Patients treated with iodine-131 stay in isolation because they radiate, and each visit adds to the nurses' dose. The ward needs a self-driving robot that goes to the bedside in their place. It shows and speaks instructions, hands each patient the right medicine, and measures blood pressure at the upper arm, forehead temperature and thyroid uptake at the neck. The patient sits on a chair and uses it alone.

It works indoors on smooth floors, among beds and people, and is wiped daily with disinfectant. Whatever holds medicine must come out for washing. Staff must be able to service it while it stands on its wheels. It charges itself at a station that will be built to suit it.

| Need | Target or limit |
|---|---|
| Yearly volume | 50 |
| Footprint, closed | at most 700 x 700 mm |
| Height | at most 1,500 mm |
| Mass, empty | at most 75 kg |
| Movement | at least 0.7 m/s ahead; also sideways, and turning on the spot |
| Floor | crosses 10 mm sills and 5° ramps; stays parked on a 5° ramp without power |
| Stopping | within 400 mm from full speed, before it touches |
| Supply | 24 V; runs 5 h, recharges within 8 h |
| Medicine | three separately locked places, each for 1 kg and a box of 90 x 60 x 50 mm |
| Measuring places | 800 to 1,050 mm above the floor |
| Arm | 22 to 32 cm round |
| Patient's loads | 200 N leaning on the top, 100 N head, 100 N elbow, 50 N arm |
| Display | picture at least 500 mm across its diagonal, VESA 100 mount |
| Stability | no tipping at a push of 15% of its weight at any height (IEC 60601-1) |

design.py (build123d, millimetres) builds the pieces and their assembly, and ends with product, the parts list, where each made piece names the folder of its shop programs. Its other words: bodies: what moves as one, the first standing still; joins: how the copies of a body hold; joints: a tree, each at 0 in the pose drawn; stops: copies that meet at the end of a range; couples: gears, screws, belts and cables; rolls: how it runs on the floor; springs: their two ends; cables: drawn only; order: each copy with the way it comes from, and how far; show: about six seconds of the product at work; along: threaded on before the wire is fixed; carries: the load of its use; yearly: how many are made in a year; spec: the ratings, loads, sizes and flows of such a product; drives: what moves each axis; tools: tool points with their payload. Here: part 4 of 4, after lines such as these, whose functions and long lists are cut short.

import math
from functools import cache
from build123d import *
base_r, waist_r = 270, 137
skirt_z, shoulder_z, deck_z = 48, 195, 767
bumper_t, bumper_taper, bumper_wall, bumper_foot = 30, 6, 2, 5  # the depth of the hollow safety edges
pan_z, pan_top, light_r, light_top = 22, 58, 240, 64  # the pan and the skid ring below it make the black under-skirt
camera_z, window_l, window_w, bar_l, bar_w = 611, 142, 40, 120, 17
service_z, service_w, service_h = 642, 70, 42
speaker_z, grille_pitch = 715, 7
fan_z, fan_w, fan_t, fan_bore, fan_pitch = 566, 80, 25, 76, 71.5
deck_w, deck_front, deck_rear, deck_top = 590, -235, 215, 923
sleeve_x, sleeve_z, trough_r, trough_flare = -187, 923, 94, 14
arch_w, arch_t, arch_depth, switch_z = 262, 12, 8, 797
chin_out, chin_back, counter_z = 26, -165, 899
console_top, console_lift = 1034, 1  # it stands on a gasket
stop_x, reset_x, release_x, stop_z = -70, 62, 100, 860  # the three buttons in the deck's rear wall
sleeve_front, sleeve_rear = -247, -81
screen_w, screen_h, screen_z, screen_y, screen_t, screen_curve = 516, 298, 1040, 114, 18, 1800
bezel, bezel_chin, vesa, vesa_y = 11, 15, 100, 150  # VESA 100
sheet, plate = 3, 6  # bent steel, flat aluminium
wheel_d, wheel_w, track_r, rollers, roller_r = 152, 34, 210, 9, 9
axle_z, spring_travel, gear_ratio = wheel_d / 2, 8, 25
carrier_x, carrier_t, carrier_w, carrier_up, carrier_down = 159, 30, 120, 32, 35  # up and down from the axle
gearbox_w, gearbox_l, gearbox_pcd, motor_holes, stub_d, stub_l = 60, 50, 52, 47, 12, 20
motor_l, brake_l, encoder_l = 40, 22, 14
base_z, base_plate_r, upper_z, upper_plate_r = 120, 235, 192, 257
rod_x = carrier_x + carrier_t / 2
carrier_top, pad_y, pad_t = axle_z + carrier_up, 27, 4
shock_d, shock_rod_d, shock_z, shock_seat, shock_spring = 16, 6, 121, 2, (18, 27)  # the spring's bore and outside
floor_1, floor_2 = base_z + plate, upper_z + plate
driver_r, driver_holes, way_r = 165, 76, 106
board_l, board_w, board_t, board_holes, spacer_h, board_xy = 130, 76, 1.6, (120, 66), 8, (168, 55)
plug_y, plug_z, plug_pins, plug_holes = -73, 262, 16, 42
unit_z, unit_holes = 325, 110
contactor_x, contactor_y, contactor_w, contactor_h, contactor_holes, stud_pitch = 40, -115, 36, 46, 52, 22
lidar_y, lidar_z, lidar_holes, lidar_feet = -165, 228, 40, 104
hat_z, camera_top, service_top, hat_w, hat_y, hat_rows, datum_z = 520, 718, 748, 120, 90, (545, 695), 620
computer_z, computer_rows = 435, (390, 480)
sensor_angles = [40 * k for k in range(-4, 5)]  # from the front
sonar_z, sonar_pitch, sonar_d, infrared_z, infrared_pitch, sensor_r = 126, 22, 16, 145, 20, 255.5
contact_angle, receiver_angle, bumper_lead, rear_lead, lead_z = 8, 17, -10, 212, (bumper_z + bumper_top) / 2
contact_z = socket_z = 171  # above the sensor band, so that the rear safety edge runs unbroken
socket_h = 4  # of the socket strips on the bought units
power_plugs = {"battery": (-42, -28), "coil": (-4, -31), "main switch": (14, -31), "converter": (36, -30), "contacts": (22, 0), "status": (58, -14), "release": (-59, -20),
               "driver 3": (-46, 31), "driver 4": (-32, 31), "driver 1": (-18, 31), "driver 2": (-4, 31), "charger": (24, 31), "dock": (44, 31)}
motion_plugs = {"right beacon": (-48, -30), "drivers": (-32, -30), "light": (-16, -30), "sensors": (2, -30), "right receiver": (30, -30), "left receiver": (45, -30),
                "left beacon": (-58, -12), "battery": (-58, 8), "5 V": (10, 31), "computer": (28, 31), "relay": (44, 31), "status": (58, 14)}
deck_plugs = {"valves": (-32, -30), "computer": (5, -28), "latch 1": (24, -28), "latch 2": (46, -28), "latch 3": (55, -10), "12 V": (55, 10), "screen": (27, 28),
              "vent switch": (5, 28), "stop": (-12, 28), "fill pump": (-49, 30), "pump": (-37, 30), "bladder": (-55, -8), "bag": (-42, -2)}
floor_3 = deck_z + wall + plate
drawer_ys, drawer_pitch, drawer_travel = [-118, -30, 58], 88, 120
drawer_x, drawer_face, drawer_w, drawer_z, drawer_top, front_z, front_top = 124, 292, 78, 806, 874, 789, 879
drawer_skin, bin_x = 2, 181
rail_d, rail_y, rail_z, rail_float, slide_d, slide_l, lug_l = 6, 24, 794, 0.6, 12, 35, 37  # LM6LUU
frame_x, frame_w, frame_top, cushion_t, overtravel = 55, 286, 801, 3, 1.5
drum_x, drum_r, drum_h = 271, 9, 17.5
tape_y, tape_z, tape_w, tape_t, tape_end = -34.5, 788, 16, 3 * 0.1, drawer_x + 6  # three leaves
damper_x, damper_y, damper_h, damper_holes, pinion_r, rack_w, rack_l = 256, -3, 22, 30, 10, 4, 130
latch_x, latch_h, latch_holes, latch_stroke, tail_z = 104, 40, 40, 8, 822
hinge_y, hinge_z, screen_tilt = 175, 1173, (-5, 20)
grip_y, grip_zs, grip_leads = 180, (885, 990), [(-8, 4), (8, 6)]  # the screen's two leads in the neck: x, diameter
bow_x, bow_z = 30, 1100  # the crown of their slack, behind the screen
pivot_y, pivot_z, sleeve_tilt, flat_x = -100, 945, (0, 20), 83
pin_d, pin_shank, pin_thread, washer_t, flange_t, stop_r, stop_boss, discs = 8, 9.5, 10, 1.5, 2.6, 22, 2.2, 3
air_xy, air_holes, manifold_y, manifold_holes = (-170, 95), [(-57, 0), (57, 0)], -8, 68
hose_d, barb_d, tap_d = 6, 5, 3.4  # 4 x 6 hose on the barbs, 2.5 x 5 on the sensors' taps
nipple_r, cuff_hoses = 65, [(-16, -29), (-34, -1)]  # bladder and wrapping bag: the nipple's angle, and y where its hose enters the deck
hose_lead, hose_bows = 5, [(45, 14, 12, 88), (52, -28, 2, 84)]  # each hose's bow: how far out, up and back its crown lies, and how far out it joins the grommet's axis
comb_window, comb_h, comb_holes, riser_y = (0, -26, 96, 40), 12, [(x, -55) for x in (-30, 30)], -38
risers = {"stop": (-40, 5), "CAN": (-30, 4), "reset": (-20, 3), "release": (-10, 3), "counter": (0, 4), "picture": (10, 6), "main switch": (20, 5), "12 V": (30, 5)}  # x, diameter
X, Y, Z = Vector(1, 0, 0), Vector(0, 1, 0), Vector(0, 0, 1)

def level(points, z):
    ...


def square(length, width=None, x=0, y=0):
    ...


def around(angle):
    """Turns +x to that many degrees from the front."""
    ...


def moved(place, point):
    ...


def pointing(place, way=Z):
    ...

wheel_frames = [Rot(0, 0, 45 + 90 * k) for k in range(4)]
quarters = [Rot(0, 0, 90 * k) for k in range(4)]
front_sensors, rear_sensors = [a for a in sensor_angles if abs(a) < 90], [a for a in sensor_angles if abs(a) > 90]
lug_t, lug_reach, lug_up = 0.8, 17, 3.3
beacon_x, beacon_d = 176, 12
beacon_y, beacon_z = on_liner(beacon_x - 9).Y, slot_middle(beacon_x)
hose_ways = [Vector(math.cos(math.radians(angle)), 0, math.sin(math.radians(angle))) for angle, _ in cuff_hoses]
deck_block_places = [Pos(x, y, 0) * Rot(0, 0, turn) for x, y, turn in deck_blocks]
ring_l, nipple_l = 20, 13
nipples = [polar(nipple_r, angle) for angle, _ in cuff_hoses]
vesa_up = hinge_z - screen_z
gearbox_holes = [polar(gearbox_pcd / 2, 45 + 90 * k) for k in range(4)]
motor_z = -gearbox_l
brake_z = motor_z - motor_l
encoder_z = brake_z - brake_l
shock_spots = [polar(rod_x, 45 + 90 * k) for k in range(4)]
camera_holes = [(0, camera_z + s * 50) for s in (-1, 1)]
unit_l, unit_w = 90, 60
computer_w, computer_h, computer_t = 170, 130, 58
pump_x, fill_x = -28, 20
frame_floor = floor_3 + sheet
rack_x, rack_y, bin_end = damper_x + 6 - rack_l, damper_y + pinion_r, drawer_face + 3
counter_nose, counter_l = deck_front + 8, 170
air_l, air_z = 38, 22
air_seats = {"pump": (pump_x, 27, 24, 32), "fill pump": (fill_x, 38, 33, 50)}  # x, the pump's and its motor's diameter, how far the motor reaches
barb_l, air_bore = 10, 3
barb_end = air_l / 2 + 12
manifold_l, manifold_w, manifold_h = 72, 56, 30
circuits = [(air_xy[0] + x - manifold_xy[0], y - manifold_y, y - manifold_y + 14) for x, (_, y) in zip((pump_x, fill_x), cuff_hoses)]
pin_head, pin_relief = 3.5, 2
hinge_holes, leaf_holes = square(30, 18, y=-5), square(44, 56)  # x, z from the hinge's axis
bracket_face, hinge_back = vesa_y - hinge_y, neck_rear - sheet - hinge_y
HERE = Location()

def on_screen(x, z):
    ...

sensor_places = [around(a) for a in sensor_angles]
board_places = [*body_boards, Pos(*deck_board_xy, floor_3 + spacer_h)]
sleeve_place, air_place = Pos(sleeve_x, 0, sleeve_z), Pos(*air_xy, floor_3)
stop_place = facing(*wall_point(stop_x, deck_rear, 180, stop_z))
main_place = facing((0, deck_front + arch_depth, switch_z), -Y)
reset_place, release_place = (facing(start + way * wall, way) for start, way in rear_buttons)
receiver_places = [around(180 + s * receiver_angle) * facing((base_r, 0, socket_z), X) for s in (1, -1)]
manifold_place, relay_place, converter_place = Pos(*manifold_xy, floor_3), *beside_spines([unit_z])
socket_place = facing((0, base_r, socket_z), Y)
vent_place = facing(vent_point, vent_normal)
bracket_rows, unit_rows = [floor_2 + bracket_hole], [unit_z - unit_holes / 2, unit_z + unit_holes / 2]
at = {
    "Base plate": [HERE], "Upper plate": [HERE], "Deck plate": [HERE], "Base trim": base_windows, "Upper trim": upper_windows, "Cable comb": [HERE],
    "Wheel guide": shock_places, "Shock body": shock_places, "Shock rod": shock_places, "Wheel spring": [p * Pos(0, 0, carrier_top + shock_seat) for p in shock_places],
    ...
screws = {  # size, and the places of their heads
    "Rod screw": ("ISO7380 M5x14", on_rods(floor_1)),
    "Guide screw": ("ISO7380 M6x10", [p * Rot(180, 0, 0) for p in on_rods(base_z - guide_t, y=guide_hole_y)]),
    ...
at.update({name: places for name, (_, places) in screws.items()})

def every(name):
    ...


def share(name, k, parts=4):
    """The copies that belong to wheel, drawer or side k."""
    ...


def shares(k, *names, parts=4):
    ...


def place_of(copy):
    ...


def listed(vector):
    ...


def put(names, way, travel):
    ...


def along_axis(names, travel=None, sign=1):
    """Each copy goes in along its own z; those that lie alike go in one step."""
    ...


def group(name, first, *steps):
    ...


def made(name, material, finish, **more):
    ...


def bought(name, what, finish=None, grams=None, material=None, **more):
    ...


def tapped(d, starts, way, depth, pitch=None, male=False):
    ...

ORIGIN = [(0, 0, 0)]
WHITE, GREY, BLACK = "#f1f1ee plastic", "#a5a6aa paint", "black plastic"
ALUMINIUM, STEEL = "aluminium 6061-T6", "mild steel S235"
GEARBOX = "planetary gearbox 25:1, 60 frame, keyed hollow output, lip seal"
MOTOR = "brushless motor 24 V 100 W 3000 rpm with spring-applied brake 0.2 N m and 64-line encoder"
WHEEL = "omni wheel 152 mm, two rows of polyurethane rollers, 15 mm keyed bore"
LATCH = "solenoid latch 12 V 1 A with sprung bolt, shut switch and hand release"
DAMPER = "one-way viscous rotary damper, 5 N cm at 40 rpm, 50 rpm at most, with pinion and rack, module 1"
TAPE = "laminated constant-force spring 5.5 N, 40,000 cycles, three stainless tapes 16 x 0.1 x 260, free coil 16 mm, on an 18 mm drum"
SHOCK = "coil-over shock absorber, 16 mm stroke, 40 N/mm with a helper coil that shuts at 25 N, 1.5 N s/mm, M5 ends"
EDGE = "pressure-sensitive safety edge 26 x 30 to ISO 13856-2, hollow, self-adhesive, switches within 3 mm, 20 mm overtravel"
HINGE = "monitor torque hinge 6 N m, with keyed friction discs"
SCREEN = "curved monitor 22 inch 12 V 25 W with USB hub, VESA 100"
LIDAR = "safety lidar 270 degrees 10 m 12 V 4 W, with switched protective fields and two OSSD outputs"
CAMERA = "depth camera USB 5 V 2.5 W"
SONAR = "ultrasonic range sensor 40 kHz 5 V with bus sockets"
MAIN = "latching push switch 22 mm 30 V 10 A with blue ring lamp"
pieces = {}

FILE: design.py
for entry in [
    *(made(name, "ABS", WHITE) for name in ("Front skirt", "Rear skirt", "Front shell", "Rear shell", "Deck top", "Deck tub", "Sleeve back")),
    made("Belly pan", "ABS", BLACK), made("Grey panel", "ABS", GREY), made("Front band", "acrylic", BLACK), made("Rear band", "acrylic", BLACK),
    *(made(name, "PA12", "#f1f1ee paint") for name in ("Right slot liner", "Left slot liner", "Battery cover", "Service cover", "Switch panel", "Console", "Holster", "Elbow rest",
                                                         "Sleeve barrel", "Drawer", "Drawer bin")),
    made("Chin rest", "PA12", GREY), made("Camera bezel", "PA12", "#96979b paint"), made("Sleeve ring", "PA12", "#12999a paint"),
    *(made(name, "PA12", "grey plastic") for name in ("Sensor holder", "Skirt block", "Body block", "Shell block", "Cover block", "Panel boss", "Rear boss", "Deck block", "Contact block",
                                                        "Counter saddle", "Counter cap", "Air cradle", "Air cover", "Cable comb", "Deck prop", "Fan duct")),
    made("Skid ring", STEEL, "black paint"), made("Console gasket", "foam", "grey foam"),
    *(made(name, ALUMINIUM, "aluminium") for name in ("Base plate", "Upper plate", "Deck plate", "Wheel carrier", "Bush spacer", "Post", "Skid post")),
    made("Spine", "aluminium 6063-T6", "aluminium"),
    *(made(name, STEEL, "zinc steel") for name in ("Wheel guide", "Battery tray", "Lidar bracket", "Rail keeper", "Counter stand")),
    *(made(name, "aluminium 5052-H32", "aluminium") for name in ("Camera bracket", "Service bracket", "Drawer frame")),
    made("Sleeve yoke", STEEL, "#f1f1ee paint"), made("Neck", STEEL, "#f1f1ee paint"), made("Screen bracket", ALUMINIUM, "black paint"),
    made("Axle", "steel C45", "blackened steel"), made("Guide rod", "hardened shaft steel", "steel"), made("Drawer rail", "hardened shaft steel", "steel"),
    *(made(name, "stainless steel 303", "stainless steel") for name in ("Inner spacer", "Outer spacer", "Hair guard")),
    made("Hinge pin", "stainless steel 303", "stainless steel", threads=tapped(6, [(0, 0, -pin_relief)], -Z, pin_thread - pin_relief, male=True)),
    made("Pivot bush", "acetal (POM)", WHITE), made("Friction washer", "phosphor bronze", "bronze"), made("Dock contact", "copper", "nickel"),
    made("Rebound buffer", "rubber NR", "black rubber"), made("Drawer cushion", "rubber NR", "black rubber"),
    *(made(name, "FR4", "green") for name in ("Power board", "Motion board", "Deck board")),
    bought("Wheel frame", WHEEL, "aluminium", 560, "aluminium"), bought("Wheel rollers", WHEEL, BLACK, 110, "polyurethane"),
    bought("Gearbox case", GEARBOX, "blackened steel", 800, "steel", threads=tapped(5, level(gearbox_holes, 0), -Z, 13) + tapped(4, level(square(motor_holes), -gearbox_l), Z, 10)),
    bought("Gearbox output", GEARBOX, "steel", 100, "steel"), bought("Gearbox input", GEARBOX, "steel", 60, "steel"),
    bought("Motor stator", MOTOR, "black paint", 560, "steel"), bought("Motor rotor", MOTOR, "steel", 190, "steel"),
    bought("Motor brake", MOTOR, "zinc steel", 240, "steel"), bought("Motor encoder", MOTOR, BLACK, 30),
    bought("Bearing inner", "BEARING 6002"), bought("Bearing outer", "BEARING 6002"), bought("Bump pad", "FOOT 16x4"), bought("Prop pad", "FOOT 16x4"), bought("Datum pin", "ISO2338 4x45"),
    bought("Shock body", SHOCK, "blackened steel", 75, "steel", threads=tapped(5, [(0, 0, upper_z)], Z, plate + 8, male=True)),
    bought("Shock rod", SHOCK, "chrome", 20, "steel", threads=tapped(5, [(0, 0, carrier_top)], -Z, 8, male=True)), bought("Wheel spring", SHOCK, "steel", 85, "spring steel"),
    bought("Wheel key", "parallel key DIN 6885 A 5x5x20", "steel", material="steel"), bought("Gearbox key", "parallel key DIN 6885 A 4x4x14", "steel", material="steel"),
    bought("Wheel washer", "wide washer DIN 440 6.6 x 22 x 2", "zinc steel", material="steel"),
    bought("Rod bushing", "linear ball bushing LM10UU", "steel", 30, "steel"), bought("Rail bushing", "linear ball bushing LM6LUU", "steel", 16, "steel"),
    bought("Slot nut", "slot nut M6 with sprung ball, for an 8 mm slot", "zinc steel", material="steel", threads=tapped(6, [(0, 0, -2.5)], -Z, 8)),
    bought("Corner bracket", "cast corner bracket 40 x 40 for an 8 mm slot", "aluminium", material="aluminium"),
    bought("Motor driver", "brushless servo driver 24 V 10 A with CAN, quick-stop and creep inputs, brake output and brake release input", "black paint", 200),
    bought("Safety relay", "configurable two-channel safety relay 24 V for stop button, safety edges and lidar, with contactor feedback and four timed 6 A contacts", "yellow plastic", 320),
    bought("Contactor", "sealed DC contactor 48 V 50 A, coil 24 V 4 W with suppressor, mirror contact", BLACK, 170),
    bought("Fan", "fan 80 x 80 x 25, 12 V 2 W, 65 m3/h, with speed signal", BLACK, 85),
    bought("Converter", "isolated DC converter 24 V to 12 V 12 A and 5 V 3 A", "aluminium", 420),
    bought("Battery", "lithium battery pack 25.6 V 25.6 Ah in a hard case with handle, with protection board, thermistor and CAN charge gauge", "#27476e plastic", 7000),
    bought("Battery plug", "floating blind-mate battery connector, two poles 50 A and three signal poles", BLACK, 30),
    *(bought(f"{name} trim", "edge trim for 6 mm plate, self-adhesive", "black rubber", material="rubber") for name in ("Base", "Upper")),
    bought("Computer", "fanless computer 12 V 45 W with CAN and wireless network", "blackened steel", 2300),
    bought("Board spacer", "nylon spacer 3.2 x 6 x 8", WHITE, material="nylon"), bought("Skid sleeve", "brass spacer 6.4 x 15 x 3.5", "nickel", material="brass"),
    bought("Lidar", LIDAR, "dark grey paint", 210, threads=tapped(3, level(square(lidar_holes), 0), Z, 7)), bought("Lidar hood", LIDAR, BLACK, 40),
    bought("Depth camera", CAMERA, "#e6e4e0 plastic", 140, threads=tapped(4, [(x, -hat_y, z) for x, z in camera_holes], -Y, 8)), bought("Camera lenses", CAMERA, BLACK, 1),
    bought("Loudspeaker", "loudspeaker 50 mm 4 ohm 5 W", BLACK, 90), bought("Socket panel", "socket panel with HDMI and three USB", BLACK, 40),
    bought("Ultrasonic sensor", SONAR, "aluminium", 12), bought("Sonar mesh", SONAR, BLACK, 0.1), bought("Infrared sensor", "infrared range sensor 5 V", BLACK, 4),
    bought("Beacon receiver", "infrared docking beacon receiver 12 mm 5 V", BLACK, 5),
    bought("Dock receiver", "infrared docking beacon receiver M12 5 V", BLACK, 6, threads=tapped(12, ORIGIN, -Z, 12, 1, True)),
    bought("Receiver nut", "panel nut M12 x 1", "nickel", material="brass", threads=tapped(12, ORIGIN, Z, 3, 1)),
    bought("Contact sleeve", "brass spacer 4.3 x 7 x 7", "nickel", material="brass"), bought("Contact washer", "wide brass washer DIN 9021 M4", "nickel", material="brass"),
    bought("Contact lug", "ring cable lug M4 for 2.5 mm2", "nickel", material="copper"), bought("Contact spring", "DIN137 M4"),
    bought("Seam strip", "self-adhesive EPDM sealing strip 20 x 2", "grey rubber", material="rubber EPDM"),
    bought("Yoke seal", "self-adhesive EPDM sealing tape 1 mm", "#f1f1ee rubber", material="rubber EPDM"),
    bought("Hose grommet", "silicone grommet 6 x 10 for a 3 mm wall", "#f1f1ee rubber", material="silicone"),
    *(bought(name, EDGE, "black rubber", grams, "rubber") for name, grams in (("Bumper", 165), ("Rear bumper", 185))),
    bought("Panel tape", "acrylic foam bonding tape 7 x 0.8", "grey foam", material="foam"),
    bought("Light strip", "green LED strip 5 V 3 W, self-adhesive", "#35d07f plastic", 45),
    bought("Charging socket", "charging socket GX16 30 V 10 A with two pilot poles", "chrome", 20, threads=tapped(16, ORIGIN, -Z, 12, 1, True)),
    bought("Main switch", MAIN, "#3f7bff plastic", 35, threads=tapped(22, ORIGIN, -Z, 16, 1, True)), bought("Main button", MAIN, "chrome", 3),
    bought("Vent switch", "latching push switch 16 mm 24 V 3 A, normally closed", BLACK, 12, threads=tapped(16, ORIGIN, -Z, 14, 1, True)),
    bought("Stop button", "emergency stop switch 22 mm, 40 mm head, three normally closed contacts", "red plastic", 60, threads=tapped(22, ORIGIN, -Z, 16, 1, True)),
    *(bought(name, "push button 16 mm 24 V 3 A, normally open", finish, 12, threads=tapped(16, ORIGIN, -Z, 14, 1, True))
      for name, finish in (("Reset button", "blue plastic"), ("Release button", "yellow plastic"))),
    bought("Switch nut", "panel nut M22 x 1", "nickel", material="brass", threads=tapped(22, ORIGIN, Z, 3, 1)),
    *(bought(name, "panel nut M16 x 1", "nickel", material="brass", threads=tapped(16, ORIGIN, Z, 3, 1)) for name in ("Vent nut", "Socket nut", "Button nut")),
    bought("Latch solenoid", LATCH, "zinc steel", 110, "steel"), bought("Latch bolt", LATCH, "steel", 16, "steel"),
    bought("Damper case", DAMPER, BLACK, 14), bought("Damper pinion", DAMPER, WHITE, 2), bought("Damper rack", DAMPER, WHITE, 3),
    bought("Spring drum", TAPE, WHITE, 8), bought("Drawer spring", TAPE, "stainless steel", 6, "stainless spring steel 301", flexible=True),
    bought("Gamma counter", "scintillation probe 32 mm, USB 5 V, with lead collimator", "stainless steel", 900),
    bought("Counter window", "beta filter window 16 mm", "#d9c3a0 plastic", 2),
    bought("Thermometer", "forehead thermometer, cordless", "#eceaf6 plastic", 110),
    bought("Air pump", "diaphragm air pump 12 V 3 W, 2 l/min, in a foam sleeve", "zinc steel", 65),
    bought("Fill pump", "diaphragm air pump 12 V 12 W, 10 l/min, in a foam sleeve", "zinc steel", 170),
    bought("Manifold", "two-circuit valve manifold 12 V 4 W: two proportional bleed valves and two dump valves, all normally open, and two 40 kPa relief valves", BLACK, 190),
    bought("Cuff", "arm-in cuff for arms of 17 to 35 cm: TPU wrapping bag, curler and measuring bladder in a pleated nylon liner", "#096461 fabric", 210, "fabric"),
    bought("Screen", SCREEN, BLACK, 2300, threads=tapped(4, [(x, vesa_y - screen_y, z) for x, z in square(vesa, y=vesa_up)], -Y, 9)),
    bought("Screen panel", SCREEN, "#5b8ff0 plastic", 1000),
    bought("Face camera", "camera and thermal imager module USB 5 V", "dark grey plastic", 25), bought("Microphone", "microphone USB 5 V", BLACK, 8),
    bought("Antenna", "ultra-wideband antenna", BLACK, 15),
    bought("Sleeve disc spring", "disc spring DIN 2093 16 x 8.2 x 0.6", "blackened steel", material="spring steel"),
    bought("Hinge base", HINGE, "blackened steel", 150, "steel", threads=tapped(4, [(x, hinge_back, z) for x, z in hinge_holes], -Y, 4)),
    bought("Hinge leaf", HINGE, "blackened steel", 110, "steel"),
    bought("Cable grip", "two-way cable grip, self-adhesive", BLACK, material="nylon"),
    bought("Shock nut", "ISO7040 M5"), bought("Contact nut", "ISO4032 M4"),
    bought("Pivot insert", "INSERT M6x8"), bought("Shell insert", "INSERT M3x6"),
    *(bought(f"{name} insert", "INSERT M4x8") for name in ("Skirt", "Body", "Panel", "Cover", "Deck", "Console", "Stop")),
    *(bought(name, size) for name, (size, _) in screws.items()),
]:
    pieces.update(entry)

wheels, drawers = range(4), range(3)
outward = [pointing(frame, X) for frame in wheel_frames]
bodies = {"frame": []}
for k in wheels:
    bodies[f"carrier {k + 1}"] = shares(k, "Wheel carrier", "Rod bushing", "Bush spacer", "Bump pad", "Shock rod", "Bearing outer", "Outer spacer", "Gearbox case", "Gearbox screw",
                                        "Motor stator", "Motor brake", "Motor encoder", "Motor screw")
    bodies[f"wheel {k + 1}"] = shares(k, "Axle", "Bearing inner", "Inner spacer", "Hair guard", "Wheel key", "Gearbox key", "Gearbox output",
                                      "Wheel frame", "Wheel rollers", "Wheel washer", "Wheel screw")  # each roller also spins on its own pin
    bodies[f"rotor {k + 1}"] = shares(k, "Motor rotor", "Gearbox input")
for k in drawers:
    bodies[f"drawer {k + 1}"] = shares(k, "Drawer", "Drawer bin", "Rail bushing", "Damper rack", "Tape screw", parts=3)
    bodies[f"pinion {k + 1}"] = share("Damper pinion", k, 3)
    bodies[f"bolt {k + 1}"] = share("Latch bolt", k, 3)
bodies["sleeve"] = ["Sleeve barrel-1", "Sleeve ring-1", "Cuff-1", "Sleeve back-1", "Elbow rest-1", *every("Back screw"), *every("Rest screw"), *every("Pivot insert"),
                    *every("Stop insert"), *every("Stop screw"), *every("Hinge pin"), *every("Sleeve disc spring")]
bodies["screen"] = ["Hinge leaf-1", *every("Leaf screw"), "Screen bracket-1", "Screen-1", "Screen panel-1", "Face camera-1", "Microphone-1", *every("Antenna"), *every("VESA screw")]


def joined(how, names, hosts):
    """Each copy to its host; the copies are shared out evenly among the hosts."""
    names, hosts = (every(n) if isinstance(n, str) else n for n in (names, hosts))
    return [[copy, hosts[k * len(hosts) // len(names)], how] for k, copy in enumerate(names)]


front_holders = [k for k, a in enumerate(sensor_angles) if a in front_sensors]
rear_holders = [k for k, a in enumerate(sensor_angles) if a in rear_sensors]
holders = lambda some: [f"Sensor holder-{k + 1}" for k in some]
# Screws in steel and aluminium, and the sleeve's hinge pins, are also set with thread-locker
# Blocks, bosses and sensor holders are bonded in a jig that carries the frame's hole pattern; the drawers' bushings set with their rails in them
joins = [
    *joined("glue", "Rod bushing", "Wheel carrier"), *joined("glue", "Bump pad", "Wheel carrier"),
    *joined("glue", "Rebound buffer", "Wheel guide"), *joined("glue", "Base trim", "Base plate"), *joined("glue", "Upper trim", "Upper plate"),
    *joined("press", "Gearbox input", "Motor rotor"),  # the gearbox's own hub clamps the shaft, on its flat
    *joined("glue", ["Front band-1", "Bumper-1", *holders(front_holders), *every("Skirt block")[:4]], "Front skirt"),
    *joined("glue", ["Rear band-1", *every("Rear bumper"), *holders(rear_holders), *every("Skirt block")[4:], *every("Contact block")], "Rear skirt"),
    *joined("glue", "Light strip", "Belly pan"),
    *joined("glue", ["Panel tape-1", "Right slot liner-1", "Left slot liner-1", *every("Body block"), *every("Seam strip")], "Front shell"),
    *joined("glue", ["Panel tape-1", "Camera bezel-1", *every("Panel boss")], "Grey panel"), *joined("glue", "Beacon receiver", ["Left slot liner-1", "Right slot liner-1"]),
    *joined("glue", [*every("Rear boss"), *every("Cover block"), "Fan duct-1"], "Rear shell"),
    *joined("glue", [*every("Deck block"), "Holster-1", "Console gasket-1", *every("Yoke seal")], "Deck top"),
    *joined("glue", "Counter window", "Chin rest"), *joined("glue", "Prop pad", "Deck prop"), *joined("snap", "Hose grommet", "Deck top"), *joined("press", "Datum pin", "Spine"),
    # The knurled inserts are set hot, and the nylon flows round them
    *(join for name in ("Skirt", "Shell", "Cover", "Deck") for join in joined("press", f"{name} insert", f"{name} block")),
    *joined("press", "Body insert", "Shell block"), *joined("press", "Console insert", "Console"),
    *joined("press", "Panel insert", "Panel boss"), *joined("press", every("Pivot insert") + every("Stop insert"), "Sleeve barrel"),
    *joined("glue", "Rail bushing", "Drawer"), *joined("glue", "Damper rack", "Drawer"), *joined("glue", "Drawer cushion", "Drawer frame"),
    *joined("glue", "Sleeve ring", "Sleeve barrel"), *joined("glue", "Cable grip", "Neck"),
    *joined("glue", ["Face camera-1", "Microphone-1", *every("Antenna")], "Screen"),  # held by foam tape
    ["Thermometer-1", "Holster-1", "rests"], *joined("rests", "Drawer bin", "Drawer"),
]

joints, stops, couples, springs, drives = [], [], [], [], []
for k in wheels:
    n, axle = k + 1, {"at": listed(moved(wheel_frames[k], (track_r, 0, axle_z))), "axis": listed(outward[k])}
    joints += [{"name": f"springing {n}", "type": "slide", "on": "frame", "moves": f"carrier {n}", "at": listed(moved(wheel_frames[k], (rod_x, 0, axle_z))),
                "axis": [0, 0, 1], "range": [-spring_travel, spring_travel]},
               {"name": f"wheel {n}", "type": "hinge", "on": f"carrier {n}", "moves": f"wheel {n}", **axle},
               {"name": f"rotor {n}", "type": "hinge", "on": f"carrier {n}", "moves": f"rotor {n}", **axle}]
    stops += [{"joint": f"springing {n}", "at": spring_travel, "between": [f"Bump pad-{2 * n}", "Base plate-1"]},
              {"joint": f"springing {n}", "at": -spring_travel, "between": [f"Wheel carrier-{n}", f"Rebound buffer-{2 * n}"]}]
    couples += [{"follows": f"rotor {n}", "drive": f"wheel {n}", "ratio": gear_ratio, "between": [f"Gearbox input-{n}", f"Gearbox output-{n}"], "unit": True}]
    springs += [{"copy": f"Wheel spring-{n}", "from": [f"carrier {n}", [*shock_spots[k], carrier_top + shock_seat]], "to": ["frame", [*shock_spots[k], upper_z - shock_seat]]}]
    # 0.32 N m x 25 x 0.9; the driver limits the peak. The controller keeps to 1 m/s2, to 0.8 m/s ahead and 0.3 m/s sideways,
    # inside the lidar's protective field, and to 0.1 m/s back and close to a bed, from which it stops within the safety edges' overtravel.
    drives += [{"joint": f"wheel {n}", "by": [f"Motor stator-{n}", f"Motor rotor-{n}"], "rated": 7, "peak": 8, "speed": 720, "brake": True}]
for k in drawers:
    n, y = k + 1, drawer_ys[k]
    joints += [{"name": f"latch {n}", "type": "slide", "on": "frame", "moves": f"bolt {n}", "at": [latch_x, y, tail_z], "axis": [0, 0, -1], "range": [0, latch_stroke]},
               {"name": f"drawer {n}", "type": "slide", "on": "frame", "moves": f"drawer {n}", "at": [drawer_x, y, rail_z], "axis": [1, 0, 0], "range": [-overtravel, drawer_travel],
                "after": {f"latch {n}": latch_stroke}, "holds_by": [f"Latch bolt-{n}", f"Drawer-{n}"]},
               {"name": f"damper {n}", "type": "hinge", "on": "frame", "moves": f"pinion {n}", "at": [damper_x, y + damper_y, frame_floor + damper_h], "axis": [0, 0, -1]}]
    couples += [{"follows": f"damper {n}", "drive": f"drawer {n}", "ratio": math.degrees(1 / pinion_r), "between": [f"Damper pinion-{n}", f"Damper rack-{n}"], "unit": True}]
    stops += [{"joint": f"drawer {n}", "at": drawer_travel, "between": [f"Drawer-{n}", f"Drawer cushion-{2 * n}"]},
              {"joint": f"drawer {n}", "at": -overtravel, "between": [f"Drawer-{n}", "Drawer frame-1"]}]
    springs += [{"copy": f"Drawer spring-{n}", "from": ["frame", [drum_x, y + tape_y, tape_z]], "to": [f"drawer {n}", [tape_end, y + tape_y, tape_z]]}]
    drives += [{"joint": f"latch {n}", "by": [f"Latch solenoid-{n}", f"Latch bolt-{n}"], "rated": 10, "peak": 15, "speed": 50}]
joints += [{"name": "sleeve tilt", "type": "hinge", "on": "frame", "moves": "sleeve", "at": [sleeve_x, pivot_y, pivot_z], "axis": [-1, 0, 0], "range": list(sleeve_tilt),
            "holds_by": ["Pivot bush-1", "Sleeve barrel-1"]},
           {"name": "screen tilt", "type": "hinge", "on": "frame", "moves": "screen", "at": [0, hinge_y, hinge_z], "axis": [-1, 0, 0], "range": list(screen_tilt),
            "holds_by": ["Hinge base-1", "Hinge leaf-1"]}]
stops += [{"joint": "sleeve tilt", "at": end, "between": ["Stop screw-1", "Sleeve yoke-1"]} for end in sleeve_tilt]
stops += [{"joint": "screen tilt", "at": end, "between": ["Screen bracket-1", "Neck-1"]} for end in screen_tilt]


def drive_steps(k):
    """A wheel with its springing is built aside, so that the bushings set the rods' pitch before the rods are screwed to the base plate."""
    one, out = lambda *names: shares(k, *names), outward[k]
    far, near = zip(one("Bearing outer"), one("Bearing inner"))
    return [*group(f"axle {k + 1}", one("Axle"), put(one("Gearbox key"), Z, 6)),
            *group(f"drive {k + 1}", one("Wheel carrier"), put(one("Rod bushing")[::2], Z, 66), put(one("Bush spacer"), Z, 37), put(one("Rod bushing")[1::2], Z, 32),
                   put(one("Bump pad"), Z, 5), put(one("Shock body", "Shock rod", "Wheel spring"), Z, 10),
                   put(list(far), -out, 30), put(one("Outer spacer", "Inner spacer"), -out, 22), put(list(near), -out, 15), put([f"@axle {k + 1}"], -out, 72),
                   put(one("Gearbox case", "Gearbox output", "Gearbox input"), -out, 26), along_axis(one("Gearbox screw")),
                   put(one("Motor stator", "Motor rotor", "Motor brake", "Motor encoder"), -out, 20), along_axis(one("Motor screw")),
                   put(one("Hair guard"), out, 44), put(one("Wheel key"), Z, 6), put(one("Wheel frame", "Wheel rollers"), out, 36),
                   put(one("Wheel washer"), out, 4), along_axis(one("Wheel screw"))),
            *group(f"corner {k + 1}", one("Wheel guide"), put(one("Guide rod"), Z, 6), put(one("Rebound buffer"), Z, 98), put([f"@drive {k + 1}"], Z, 122)),
            *put([f"@corner {k + 1}"], -Z, 210), *along_axis(one("Guide screw")), *along_axis(one("Rod screw"))]


def sensor_steps(k):
    inward, one = -pointing(sensor_places[k], X), lambda *names: shares(k, *names, parts=len(sensor_angles))
    return [*put(one("Sensor holder"), inward, 15), *put(one("Ultrasonic sensor", "Sonar mesh"), inward, 20), *put(one("Infrared sensor"), inward, 15), *along_axis(one("Sensor screw"))]


def pin_steps(k):
    """Disc springs and washer are stacked on the pin, which then goes in with them."""
    out, one = X * (2 * k - 1), lambda name: share(name, k, 2)
    return [*group(f"pin {k + 1}", one("Hinge pin"), *(put([copy], -out, 22) for copy in one("Sleeve disc spring")[::-1] + one("Friction washer"))),
            *put([f"@pin {k + 1}"], out, 22)]


def block_steps(name, numbers):
    """Blocks are bonded in from the shell's hollow side, then take their inserts."""
    return [step for n in numbers for step in put([f"{name} block-{n}"], -pointing(at[f"{name} block"][n - 1], X), 30) + along_axis([f"{name} insert-{n}"], 10)]


order = [
    {"put": ["Base plate-1"]}, *put("Base trim", Z, 10), *put("Post", Z, 10), *along_axis(every("Post screw")[:4]),
    *(step for k in wheels for step in drive_steps(k)),
    *put("Skid post", -Z, 10), *along_axis("Skid screw"), *put("Motor driver", Z, 70), *along_axis("Driver screw"),
    *group("lidar", ["Lidar bracket-1"], put(["Lidar-1", "Lidar hood-1"], Z, 10), along_axis("Lidar screw")),
    *(step for n in (1, 2) for step in group(f"shell block {n}", [f"Shell block-{n}"], along_axis([f"Body insert-{n}", f"Shell insert-{n}"], 10))),
    *group("tower", ["Upper plate-1"], put("Upper trim", Z, 10), put(["@shell block 1"], Z, 10), put(["@shell block 2"], Z, 10), along_axis("Body screw"),
           put("Spine", Z, 10), along_axis(every("Spine screw")[:2]),
           *(put([copy for copy in every("Slot nut") if abs(place_of(copy).position.Z - z) < 1], Z, deck_z + 20 - z) for z in sorted((*bracket_rows, *unit_rows, *computer_rows, *hat_rows))),
           put("Datum pin", Y, 48), put(every("Corner bracket")[:2], -Y, 45), put(every("Corner bracket")[2:], Y, 45), along_axis("Corner screw"), along_axis("Bracket screw")),
    *put(["@tower"], Z, 20), *along_axis(every("Post screw")[4:]), *put("Shock nut", Z, 10),
    *group("pan", ["Belly pan-1"], put("Light strip", Z, 10)), *put(["@pan"], -Z, 68), *along_axis("Pan screw"),
    *put("Skid sleeve", -Z, 10), *put("Skid ring", -Z, 25), *along_axis("Ring screw"),
    # The skirts go on after the pan and come off the standing robot, which bares wheels, drivers and range sensors.
    # Their leads and the pan's are passed up through the upper plate's windows, and plugged in above it
    *group("front skirt", ["Front skirt-1"], put("Front band", -Y, 275), put("Bumper", -Y, 170), *map(sensor_steps, front_holders), block_steps("Skirt", (1, 2, 3, 4))),
    *group("rear skirt", ["Rear skirt-1"], put("Rear band", Y, 275), put("Rear bumper", Y, 200),
           *map(sensor_steps, rear_holders), block_steps("Skirt", (5, 6, 7, 8)),
           put("Contact block", Y, 15), along_axis("Contact sleeve", 10, -1), along_axis("Dock contact", 5), along_axis("Contact screw"),
           *(along_axis(f"Contact {name}", 10) for name in ("washer", "lug", "spring", "nut")),
           along_axis("Charging socket", 22), along_axis("Socket nut", 20), along_axis("Dock receiver", 22), along_axis("Receiver nut", 20)),
    *put(["@front skirt"], -Y, 275), *put(["@rear skirt"], Y, 275), *along_axis("Skirt screw"),
    *group("tray", ["Battery tray-1"], put("Battery plug", Y, 30), along_axis("Plug screw")), *put(["@tray"], Y, 360), *along_axis("Tray screw"),

    *put(every("Board spacer")[:8], Z, 20), *put(["Power board-1", "Motion board-1"], Z, 30), *along_axis(every("Board screw")[:8]),
    *put("Contactor", Z, 20), *along_axis("Contactor screw"),
    *along_axis(["Safety relay-1", "Converter-1"], 30), *along_axis(every("Slot screw")[12:]), *put(["@lidar"], Z, 50), *along_axis("Lidar foot screw"),
    *group("camera", ["Camera bracket-1"], put(["Depth camera-1", "Camera lenses-1"], -Y, 10), along_axis("Camera screw")),
    *put(["@camera"], -Y, 30), *along_axis(every("Slot screw")[4:8]), *put("Computer", Y, 30), *along_axis(every("Slot screw")[:4]),
    *group("service", ["Service bracket-1"], put(["Loudspeaker-1", "Socket panel-1", "Fan-1"], Y, 28), along_axis("Speaker screw"), along_axis("Fan screw")),
    *put(["@service"], Y, 30), *along_axis(every("Slot screw")[8:12]),
    *group("deck floor", ["Deck plate-1"], put("Deck tub", -Z, 20), along_axis("Tub screw")), *put(["@deck floor"], Z, 20), *along_axis(every("Spine screw")[2:]),
    *put("Cable comb", Z, 10), *along_axis("Comb screw"), *put("Drawer frame", Z, 20), *along_axis("Frame screw"), *put("Drawer cushion", -X, 10),
    *(step for k in drawers for step in put(shares(k, "Latch solenoid", "Latch bolt", parts=3), Z, 30)), *along_axis("Latch screw"),
    *(step for k in drawers for step in put(shares(k, "Damper case", "Damper pinion", parts=3), Z, 30)), *along_axis("Damper screw"),
    *(step for k in reversed(drawers) for one in [lambda *names: shares(k, *names, parts=3)] for step in [
        *group(f"drawer {k + 1}", one("Drawer"), put(one("Rail bushing"), -X, 40), put(one("Damper rack"), -Z, 25), put(one("Drawer bin"), Z, 70)),
        *put([f"@drawer {k + 1}"], Z, 50), *put(one("Spring drum", "Drawer spring"), -Y, 20), *along_axis(one("Drum screw", "Tape screw"))]),
    *put("Drawer rail", -X, 236), *put("Rail keeper", Z, 20), *along_axis("Keeper screw"),
    *group("arch", ["Switch panel-1"], put(["Main switch-1", "Main button-1"], -Y, 40), along_axis(["Switch nut-1"], 35)), *put(["@arch"], Z, 30), *along_axis("Arch screw"),
    *put(["Counter stand-1", "Sleeve yoke-1", "Neck-1"], Z, 110), *along_axis("Foot screw"), *put("Cable grip", -Y, 35),
    *put("Counter saddle", Z, 10), *put("Gamma counter", Z, 25), *put("Counter cap", Z, 25), *along_axis("Saddle screw"),
    *put("Manifold", Z, 20), *along_axis("Manifold screw"),
    *put("Air cradle", Z, 20), *put(["Air pump-1", "Fill pump-1"], Z, 25), *put("Air cover", Z, 25), *along_axis("Air screw"),
    *put(every("Board spacer")[8:], Z, 20), *put("Deck board", Z, 20), *along_axis(every("Board screw")[8:]),
    *put("Deck prop", Z, 20), *along_axis("Prop screw"), *put("Prop pad", Z, 5),
    *group("deck top", ["Deck top-1"], *(put([f"Deck block-{k + 1}"], pointing(p, Y), 10) for k, p in enumerate(deck_block_places)), along_axis("Deck insert", 10),
           put("Chin rest", -Y, 75), along_axis("Chin screw"), along_axis("Counter window", 12), along_axis("Hose grommet", 8),
           put("Holster", Z, 100), along_axis("Stop button", 46), along_axis(["Switch nut-2"], 42),
           along_axis(["Reset button-1", "Release button-1"], 32), along_axis("Button nut", 28)),
    *put(["@deck top"], Z, 410), *along_axis("Deck screw"), *put("Yoke seal", Z, 100), *put("Console gasket", Z, 265),
    *group("sleeve", ["Sleeve barrel-1"], along_axis("Pivot insert", 10), along_axis("Stop insert", 10), put("Sleeve ring", Y, 170), put("Cuff", Y, 150),
           put("Sleeve back", Y, 15), along_axis("Back screw"), put("Elbow rest", Y, 15), along_axis("Rest screw")),
    *along_axis("Pivot bush", 8, -1), *put(["@sleeve"], Z, 140), *pin_steps(0), *pin_steps(1), *along_axis("Stop screw", 16),
    *group("screen", ["Screen-1", "Screen panel-1"], put("Screen bracket", Y, 10), along_axis("VESA screw"), put(["Hinge leaf-1", "Hinge base-1"], Y, 10), along_axis("Leaf screw"),
           put("Face camera", Z, 10), put("Microphone", -Z, 10), put("Antenna", Y, 10)),
    *put(["@screen"], Z, 160), *along_axis("Hinge screw"),
    *group("console", ["Console-1"], along_axis("Console insert", 10), along_axis("Vent switch", 32), along_axis("Vent nut", 28)),
    {"put": ["@console"], "path": [[0, -92, 0], [0, 0, 60], [0, -250, 0]]}, *along_axis("Console screw"),
    # Both shells go on last, and come off with everything else in place
    *group("panel", ["Grey panel-1"], put("Panel tape", -Y, 60), put("Camera bezel", Y, 30), put("Panel boss", Y, 30), along_axis("Panel insert", 10)),
    *group("front shell", ["Front shell-1"], put(["@panel"], Y, 200), put("Right slot liner", Y, 245), put("Left slot liner", Y, 245),
           put("Beacon receiver", Y, 30), *(put(shares(k, "Body block", "Seam strip", parts=2), X * (1 - 2 * k), 12) for k in (0, 1))),
    {"put": ["@front shell"], "path": [[0, -300, 0]]}, *along_axis("Panel screw"), {"put": every("Front screw"), "path": [[0, 0, 50], [0, 280, 0]]},
    *group("rear shell", ["Rear shell-1"], put("Rear boss", -Y, 30), put("Fan duct", -Y, 30), block_steps("Cover", (1, 2))),
    {"put": ["@rear shell"], "path": [[0, 70, 0], [0, 0, -5], [0, 200, 0]]},
    *along_axis("Rear screw"), *along_axis("Shell screw"), *put("Service cover", Y, 55), *along_axis("Service screw"),
    *put("Battery", Y, 345), *along_axis("Battery screw"), *put("Battery cover", Y, 85), *along_axis("Cover screw"), *put("Thermometer", Z, 58),
]

# ================================================================ cables and hoses
# Each cable ends in a keyed plug and is tied to the plates and spines; plugs and ties are left off
bay = (163, 170, 177, 185)  # the levels at which cables cross between the two plates
over_battery = 312
BLACK_LEAD, RED_LEAD, GREY_LEAD, BLUE_LEAD, HOSE = "black rubber", "red plastic", "grey plastic", "blue plastic", "#dfe6e3 plastic"


def way(start, *legs):
    """Corners from a start. A leg is a point, or an axis followed by the value to go to along it."""
    corners, legs = [Vector(start)], iter(legs)
    for leg in legs:
        if isinstance(leg, str):
            axis = {"x": X, "y": Y, "z": Z}[leg]
            corners.append(corners[-1] + axis * (next(legs) - corners[-1].dot(axis)))
        else:
            corners.append(Vector(leg))
    return corners


def over(point, z):
    """The last two legs into an upright socket."""
    return (Vector(point).X, Vector(point).Y, z), point


def cable(d, finish, corners, place=HERE, first="frame", rest="frame", free=0, held=1, bend=3.5):
    """Its corners are rounded to bend x d. So many points are held by the first body, or hang free before the other holds it."""
    corners = [moved(place, corner) for corner in corners]
    ways = [(b - a).normalized() for a, b in zip(corners, corners[1:])]
    points = [(corners[0], ways[0])]
    for corner, a, b in zip(corners[1:], ways, ways[1:]):
        reach = bend * d * math.tan(math.radians(a.get_angle(b)) / 2)
        points += [(corner - a * reach, a), (corner + b * reach, b)]
    points = points[:1] + [p for p, before in zip(points[1 + free:], points[free:]) if (p[0] - before[0]).length > 0.8 < (p[0] - corners[-1]).length] + [(corners[-1], ways[-1])]
    return {"d": d, "finish": finish, "through": [[first if k < held else rest, listed(point), listed(heading)] for k, (point, heading) in enumerate(points)]}


power, motion, deck = ({name: moved(place, (x, y, board_t)) for name, (x, y) in plugs.items()} for place, plugs in zip(board_places, (power_plugs, motion_plugs, deck_plugs)))
driver_top = lambda k, y: moved(quarters[k], (driver_r - 20, y, floor_1 + 32))
driver_face, unit_low, unit_high, unit_rear = driver_r - 28 - socket_h, unit_z - unit_l / 2 - socket_h, unit_z + unit_l / 2 + socket_h, unit_w / 2 + socket_h
computer_low, computer_high = computer_z - computer_h / 2 - socket_h, computer_z + computer_h / 2 + socket_h
bus_r, bus_z, screen_socket_z = sensor_r - 8, sonar_z + 4, hinge_z - 8
on_skirt = lambda angle, r, z, across=0: moved(around(angle), (r, across, z))
in_air = lambda x, y, z=0: moved(air_place, (x, y, air_z + z))
on_manifold = lambda x, y: moved(manifold_place, (x, y, air_z))
stud = lambda k, side: moved(at["Contactor"][k], (0, -side * stud_pitch / 2, contactor_h + 2 * socket_h))
coil_socket = lambda k: moved(at["Contactor"][k], (12.5, 0, contactor_h + socket_h))
from_edge = lambda angle, z: (on_skirt(angle, base_r, lead_z), on_skirt(angle, base_r - 20, lead_z), "z", z)
into_lug = lambda lug, z: (moved(lug, (0, lug_reach + 13, 50)) + Z * (z - contact_z), moved(lug, (0, lug_reach + 13, lug_up)), moved(lug, (0, lug_reach, lug_up)))
from_lidar = lambda x, z: ((x, lidar_y + 30, lidar_z + 20), "y", lidar_y + 44, "z", z)
bus_end = lambda z: (*over(on_skirt(sensor_angles[-1], bus_r - 11.5, bus_z, 8), z), on_skirt(sensor_angles[-1], bus_r, bus_z, 8))


def wheel_cables(k):
    """Motor, brake and encoder to their driver, in the driver's quarter."""
    on_motor = lambda along, across, z=axle_z: moved(Rot(0, 0, -45), (carrier_x + along, across, z))
    to_driver = ("z", floor_1 + 20, "x", driver_face)
    motor, brake, encoder = motor_z - 23, brake_z - brake_l / 2, encoder_z - encoder_l / 2
    runs = [(6, way(on_motor(motor, 28), on_motor(motor, 64), *to_driver), 2),
            (4, way(on_motor(brake, 24), on_motor(brake, carrier_x + brake), "x", way_r, *to_driver), 4),
            (3.5, way(on_motor(encoder, 0, axle_z + 18), "z", 108, on_motor(encoder, 60, 108), "x", way_r, *to_driver), 4)]
    return [cable(d, BLACK_LEAD, corners, quarters[(k + 1) % 4], f"carrier {k + 1}", free=free) for d, corners, free in runs]


def bus_cables(angle):
    """The infrared sensor plugs into the ultrasonic one under it, and that into its neighbour."""
    lead = cable(2, GREY_LEAD, way((sensor_r - 5, 0, infrared_z), "x", bus_r - 8, "z", bus_z, "x", bus_r), around(angle))
    if angle == sensor_angles[-1]:
        return [lead]
    following = angle + sensor_angles[1] - sensor_angles[0]
    return [lead, cable(3, GREY_LEAD, way(on_skirt(angle, bus_r, bus_z, 8), on_skirt(angle, bus_r - 11.5, bus_z, 8), "z", 166, *over(on_skirt(following, bus_r - 11.5, bus_z, -8), 166),
                                          on_skirt(following, bus_r, bus_z, -8)))]


def screen_lead(x, z, corners):
    return cable(2.5, BLACK_LEAD, corners, on_screen(x, z), "screen", "screen")


def neck_lead(k, finish, *below):
    """From the screen's socket, in a sideways bow whose slack takes the tilt, and down through both grips."""
    x, d = grip_leads[k]
    bow = (math.copysign(bow_x, x), grip_y, bow_z), (x, grip_y, console_top)
    return cable(d, finish, way((x, vesa_y, screen_socket_z), "y", grip_y, *bow, *below), first="screen", free=1)


def riser(name, finish, below, *above):
    """Up between the spines and through the comb; below: its way to the foot of the rise."""
    return cable(risers[name][1], finish, way(*below, *above))


def rise(name):
    return "y", riser_y, "x", risers[name][0]


def from_computer(name):
    x = risers[name][0]
    return (x, 30, computer_high), "z", 630, (x, riser_y, 740)


def down_window(plug, z, spot, low):
    """From a board's plug over to a window of the upper plate, and down through it."""
    return plug, "z", z, (*spot, z), "z", low


def cuff_hose(k):
    """From the nipple, in a bow whose slack takes the sleeve's tilt, out through the trough's wall and down to the manifold."""
    (x, z), (_, y), out, (crown_r, crown_up, crown_back, mouth_r) = nipples[k], cuff_hoses[k], hose_ways[k], hose_bows[k]
    axis, tip = Vector(sleeve_x, y, sleeve_z), Vector(sleeve_x + x, sleeve_rear + nipple_l, sleeve_z + z)
    bow = tip + Y * hose_lead, axis + out * crown_r + out.cross(Y) * crown_up + Y * crown_back, axis + out * mouth_r
    return cable(hose_d, HOSE, way(tip, *bow, axis + out * 122 / out.X, "z", floor_3 + air_z, on_manifold(manifold_l / 2 + barb_l, circuits[k][1])),
                 first="sleeve", free=2, held=2, bend=3)


# Supply rails
#   battery    25.6 V, 30 A fuse F1: Battery, through the Battery plug, to the power board (2 x 6 mm2). All eight fuses are blades in holders.
#   charge     8 A from the dock contacts or the socket, through two ideal diodes (0.18 W each) and F2: 4.4 A are left for the pack with all else on, so it fills in under 6 h.
#   drive      25.6 V, 24 A peak: through the two Contactors in series (50 A, 4 mm2) and fuses F5 to F8 to the four Motor drivers, 6 A peak each (2 x 1.5 mm2).
#   switched   25.6 V, 6 A, fuse F3: through the Main switch to the Converter, and to the Safety relay, which feeds the Contactors' coils and the precharge.
#   release    25.6 V, 1 A, fuse F4, ahead of switch and Contactors: through the Release button, the status lead and the drivers' bus cable to the four brakes.
#   12 V, 12 A from the Converter: Computer 4 A (it feeds Lidar, Depth camera, Gamma counter, Loudspeaker, Socket panel and Fan, whose speed it watches),
#              deck board 7 A (it feeds the Screen).
#   5 V, 3 A   from the Converter: motion board, range sensors, Beacon and Dock receivers, Light strip.
# Each wheel: motor phases, brake coil and encoder go by three cables to its Motor driver (10 A, brake output). The drivers hang on the motion board's CAN bus.
# Safety relay: it drops on the Stop button (two contacts), the Bumper, the Rear bumper, the Lidar's protective field, the Charging socket's pilot, or when the motion board's
#   enable pulses end. Its instant contact makes the drivers brake at 1.5 m/s2; 0.6 s later it opens the Contactors, and the brakes close.
#   The Reset button sets it again, or after the field alone 2 s with the field clear. It does so only if both Contactors' mirror contacts report them open,
#   and first charges the drive rail through 10 ohms for 0.3 s, so that they close on no current.
# Stopping: from 0.8 m/s, 0.12 s to react and 1.5 m/s2 make 310 mm; the protective field reaches 450 mm. Where the Lidar can't see (going back) or the field is switched off
#   (at a bed or the dock), the relay holds the drivers' creep input, 0.1 m/s, and the controller drives only ahead or back, behind a safety edge.
# Brakes: 0.2 N m x 25 = 5 N m a wheel hold 132 N along a diagonal, where two wheels run free; a 10 degree slope asks 116 N. Straight ahead they hold 186 N, and give 2.8 m/s2
#   if the power fails. Held, the Release button frees them: the robot shuts down with a tenth of the charge left for this, and the charger or a fresh pack does as well.
# Motion board inputs: the Battery's gauge and thermistor (CAN), battery, dock and charger voltage, the relay's monitor contact, the front Beacon receivers (to find the dock),
#   the rear Dock receivers (to back on to it), and the RS-485 chain of Ultrasonic and Infrared sensors. Outputs: enable, creep, Light strip. CAN to the Computer.
# Deck board outputs: three Latch solenoids (each cable returns the shut switch), Air pump, Fill pump and the Manifold's four valves; inputs: a pressure sensor for each circuit.
#   The Vent switch, or the Stop button's third contact, cuts pumps and valves, and all four open; so does the board's own timer after 135 s. CAN to the Computer.
# Screen; Face camera, Microphone and Antennas plug into its hub.
cables = [
    *(lead for k in wheels for lead in wheel_cables(k)),
    # power board
    cable(8, RED_LEAD, way((-15, plug_y - 17, plug_z), "x", power["battery"].X, *over(power["battery"], plug_z))),
    *(cable(4.5, RED_LEAD, way(power["contacts"] - X * 3.6 * s, "z", z, "y", -42, *past, *over(stud(k, s), z)))
      for k, s, z, past in ((0, -1, 280, ()), (1, 1, 287, [(-55, contactor_y, 287)]))),
    cable(4.5, RED_LEAD, way(stud(0, 1), "z", 270, *over(stud(1, -1), 270))),
    cable(4, BLACK_LEAD, way(power["coil"], "z", 238, (-127, 18, 238), "z", unit_low)),
    cable(5, RED_LEAD, way(power["converter"], "z", 322, "x", 135, "y", unit_rear)),
    cable(4, GREY_LEAD, way(power["status"], "z", over_battery, *over(motion["status"], over_battery))),
    *(cable(5, RED_LEAD, way(*down_window(power[f"driver {n}"], z, spot, bay[2]), *past, *over(driver_top(n - 1, 8), bay[2])))
      for n, z, spot, past in ((3, 243, (-182, -66), ()), (4, 250, (-174, -84), [(-70, -77, bay[2])]), (1, 257, (-160, -70), ()), (2, 264, (-146, -57), ()))),
    cable(5, RED_LEAD, way(*down_window(power["charger"], 250, (-138, 168), socket_z), (-30, 228, socket_z), (0, 228, socket_z), moved(socket_place, -18 * Z))),
    *(cable(3.5, finish, way(*down_window(power["dock"] + Y * 2.5 * s, 242, (-152, 160 + 3 * s), z), *into_lug(lug, z)))
      for s, finish, z, lug in zip((-1, 1), (RED_LEAD, BLACK_LEAD), (bay[1] - 6, bay[2] + 3), at["Contact lug"])),
    # safety relay
    cable(3, BLACK_LEAD, way(*from_edge(bumper_lead, bay[3]), (-150, -150, bay[3]), (-140, -84, bay[3]), "z", 236, (-129, -15, 236), "z", unit_low)),
    cable(3, BLACK_LEAD, way(*from_edge(rear_lead, bay[3]), (-110, 176, bay[3]), "z", 260, (-110, 126, 296), "x", -144, "y", unit_rear)),
    *(cable(3, BLACK_LEAD, way(coil_socket(k), "z", z, (-137, -50, z), "y", y, "z", unit_high)) for k, y, z in ((0, -18, 390), (1, -9, 398))),
    cable(4, BLACK_LEAD, way(*from_lidar(-10, 406), (-137, -50, 406), "y", 0, "z", unit_high)),
    cable(3, BLACK_LEAD, way(moved(socket_place, -18 * Z) + Z * 5, "y", 215, (-122, 160, socket_z + 5), "z", 288, "y", unit_rear)),
    cable(4, BLACK_LEAD, way(motion["relay"], "z", 335, "x", -125, "y", unit_rear)),
    # motion board
    cable(4, RED_LEAD, way(motion["5 V"], "z", 292, "y", unit_rear)),
    cable(4, BLUE_LEAD, way(*down_window(motion["drivers"], 250, (172, -62), bay[3] - 5), *over(driver_top(0, -22), bay[3] - 5))),
    *(cable(4, BLUE_LEAD, way(driver_top(k, 22), "z", bay[3] - 1, *over(driver_top(k + 1, -22), bay[3] - 1))) for k in range(3)),
    cable(4, BLUE_LEAD, way(motion["computer"], "z", over_battery, "x", 44, "y", 40, "z", computer_low)),
    cable(3, BLUE_LEAD, way(motion["battery"], "z", plug_z, (130, plug_y - 17, plug_z), "x", 15)),
    cable(3, GREY_LEAD, way(*down_window(motion["sensors"], 254, (148, 172), bay[1]), *bus_end(bay[1]))),
    *(lead for angle in sensor_angles for lead in bus_cables(angle)),
    cable(3, BLACK_LEAD, way(*down_window(motion["light"], 258, (176, -84), bay[2]), (150, -150, bay[2]), *over(on_skirt(-bumper_lead, light_r, light_top), bay[2]))),
    cable(3, GREY_LEAD, way(motion["right beacon"], "z", 240, (beacon_x, beacon_y + 36, 240), "z", beacon_z, "y", beacon_y + 18)),
    cable(3, GREY_LEAD, way(motion["left beacon"], "z", 322, (140, -50, 322), (-140, -50, 322), (-beacon_x, beacon_y + 50, beacon_z), "y", beacon_y + 18)),
    *(cable(4, GREY_LEAD, way(*down_window(motion[name], z, spot, low), moved(place, -50 * Z) + Z * (low - socket_z), moved(place, -35 * Z), moved(place, -18 * Z)))
      for name, z, spot, low, place in zip(("left receiver", "right receiver"), (240, 247), ((120, 156), (128, 178)), (bay[3], bay[2]), receiver_places)),
    # converter and computer
    cable(5, RED_LEAD, way((124, unit_rear, over_battery), "y", 56, "x", 58, "z", computer_low)),
    cable(4, BLUE_LEAD, way(*from_lidar(10, over_battery), "y", 30, "z", computer_low)),
    cable(2, BLACK_LEAD, way((-52, 56, computer_high), "z", 512, (-25, hat_y + 10, 512), "z", fan_z - fan_w / 2)),
    cable(4, BLACK_LEAD, way((5, 42, computer_high), "z", camera_z, "y", -hat_y)),
    cable(3, BLACK_LEAD, way((12, 42, computer_high), "z", speaker_z, "y", hat_y - 24)),
    cable(6, BLACK_LEAD, way((-10, 42, computer_high), "z", service_z, "y", hat_y - 22)),
    # up to the deck
    riser("stop", BLACK_LEAD, ((-133, 10, unit_high), "z", 430, *rise("stop")), "z", stop_z + 4, moved(stop_place, -92 * Z) + Z * 5, moved(stop_place, -42 * Z) + Z * 5),
    riser("reset", BLACK_LEAD, ((-126, -12, unit_high), "z", 415, *rise("reset")), "z", 874, moved(reset_place, -70 * Z), moved(reset_place, -28 * Z)),
    riser("release", BLACK_LEAD, (power["release"], "z", 245, (-158, -4, 265), "z", 340, *rise("release")), "z", 864, moved(release_place, -70 * Z), moved(release_place, -28 * Z)),
    riser("main switch", BLACK_LEAD, (power["main switch"], "z", over_battery, "x", risers["main switch"][0], "y", riser_y), "z", 812, (0, -150, switch_z), moved(main_place, -34 * Z)),
    riser("12 V", RED_LEAD, ((133, 10, unit_high), "z", 430, *rise("12 V")), "z", 828, *over(deck["12 V"], 828)),
    riser("counter", BLACK_LEAD, from_computer("counter"), "z", counter_z, "y", counter_nose + counter_l),
    riser("CAN", BLUE_LEAD, from_computer("CAN"), "z", 816, *over(deck["computer"], 816)),
    neck_lead(1, BLACK_LEAD, "z", 850, (risers["picture"][0], riser_y, 850), "z", 740, (risers["picture"][0], 30, 630), "z", computer_high),
    # deck board
    neck_lead(0, RED_LEAD, "z", 835, *over(deck["screen"], 835)),
    *(cable(3, BLACK_LEAD, way((latch_x - 17, y, 810), "x", 70, *past, *over(deck[f"latch {k + 1}"], 810)))
      for k, (y, past) in enumerate(zip(drawer_ys, ([(52, -10, 810), (0, -10, 810)], [(60, 26, 810)], ())))),
    cable(3, BLACK_LEAD, way(moved(vent_place, -28 * Z), moved(vent_place, -44 * Z), "z", 890, *over(deck["vent switch"], 840))),
    cable(3, BLACK_LEAD, way(moved(stop_place, -42 * Z) - Z * 5, "y", 150, *over(deck["stop"], 835))),
    *(cable(4, RED_LEAD, way(in_air(x, reach), "y", y, (deck[name].X, y, 815), *over(deck[name], 815))) for (name, (x, *_, reach)), y in zip(air_seats.items(), (174, 162))),
    cable(4, RED_LEAD, way(on_manifold(29, 8) + Z * (manifold_h - air_z), "z", 822, *over(deck["valves"], 822))),
    # silicone hoses from the manifold to the pumps, the pressure sensors and the cuff
    *(cable(hose_d, HOSE, way(in_air(x, -barb_end), "y", manifold_y + manifold_w / 2 + barb_l)) for x in (pump_x, fill_x)),
    *(cable(5, HOSE, way(on_manifold(manifold_l / 2 + barb_l, y), "x", deck[name].X, "z", 835, *over(deck[name], 835))) for name, (*_, y) in zip(("bladder", "bag"), circuits)),
    cuff_hose(0), cuff_hose(1),
    # screen
    screen_lead(43, screen_h, way((0, 22, 6), "y", 32, "z", -14, "y", screen_t)),
    screen_lead(125, 0, way((0, 16, -5), "y", 28, "z", 14, "y", screen_t)),
    *(screen_lead(s * 245, screen_h - 60, way((0, screen_t + 9, 0), "y", screen_t + 19, "x", -s * 22, "y", screen_t)) for s in (-1, 1)),
]

product = {
    "name": "Ward nursing robot", "yearly": 50,
    "pieces": pieces, "bodies": bodies, "joins": joins, "joints": joints, "stops": stops, "couples": couples, "springs": springs, "drives": drives, "cables": cables, "order": order,
    # It also rolls sideways and turns on the spot
    "rolls": {"along": [0, -1, 0], "wheels": [[f"wheel {k + 1}", *share("Wheel rollers", k)] for k in wheels]},
    "tools": [{"on": f"Drawer bin-{k + 1}", "at": [(bin_x + bin_end) / 2, drawer_ys[k], drawer_z + 20], "payload_kg": 1} for k in drawers],
    # A patient leans on the deck, rests his head on the chin rest and his arm in the sleeve. At a standstill the drivers hold 50 N more than the slope asks, and no more:
    # a harder push rolls the robot away slowly before a wheel lifts. On its brakes it leans on to its skid ring.
    # It bears the no-pushing sign of IEC 60601-1, which is printed and so left off
    "carries": [*({"on": [f"{name}-1"], "newtons": load} for name, load in (("Deck top", 200), ("Chin rest", 100), ("Elbow rest", 100), ("Sleeve barrel", 50))),
                *({"on": [copy], "newtons": 10} for copy in every("Drawer bin"))],
    "show": [{"move": {"roll": 500}, "seconds": 1.5}, {"light": True, "seconds": 0.2},
             {"move": {"screen tilt": 15, "sleeve tilt": 18, **{f"latch {k + 1}": latch_stroke for k in drawers}}, "seconds": 0.6},
             {"move": {f"drawer {k + 1}": drawer_travel for k in drawers}, "seconds": 3.2, "steady": True},
             {"move": {**{f"drawer {k + 1}": 0 for k in drawers}, "screen tilt": 0, "sleeve tilt": 0}, "seconds": 0.8},
             {"move": {f"latch {k + 1}": 0 for k in drawers}, "seconds": 0.2}, {"move": {"roll": 0}, "seconds": 1.5}],
    "spec": {"grams": 60000, "size": [deck_w, 2 * (base_r + bumper_t), screen_z + screen_h], "volts": 24, "run_hours": 5, "mates": [["Screen bracket-1", "VESA 100"]],
             "flows": [{"of": "air", "bar": 0.4, "in": listed(on_manifold(x, manifold_w / 2 + barb_l - 1)), "out": listed(on_manifold(manifold_l / 2 + barb_l - 1, y)), "bore": 2.5}
                       for x, y, _ in circuits]},
}
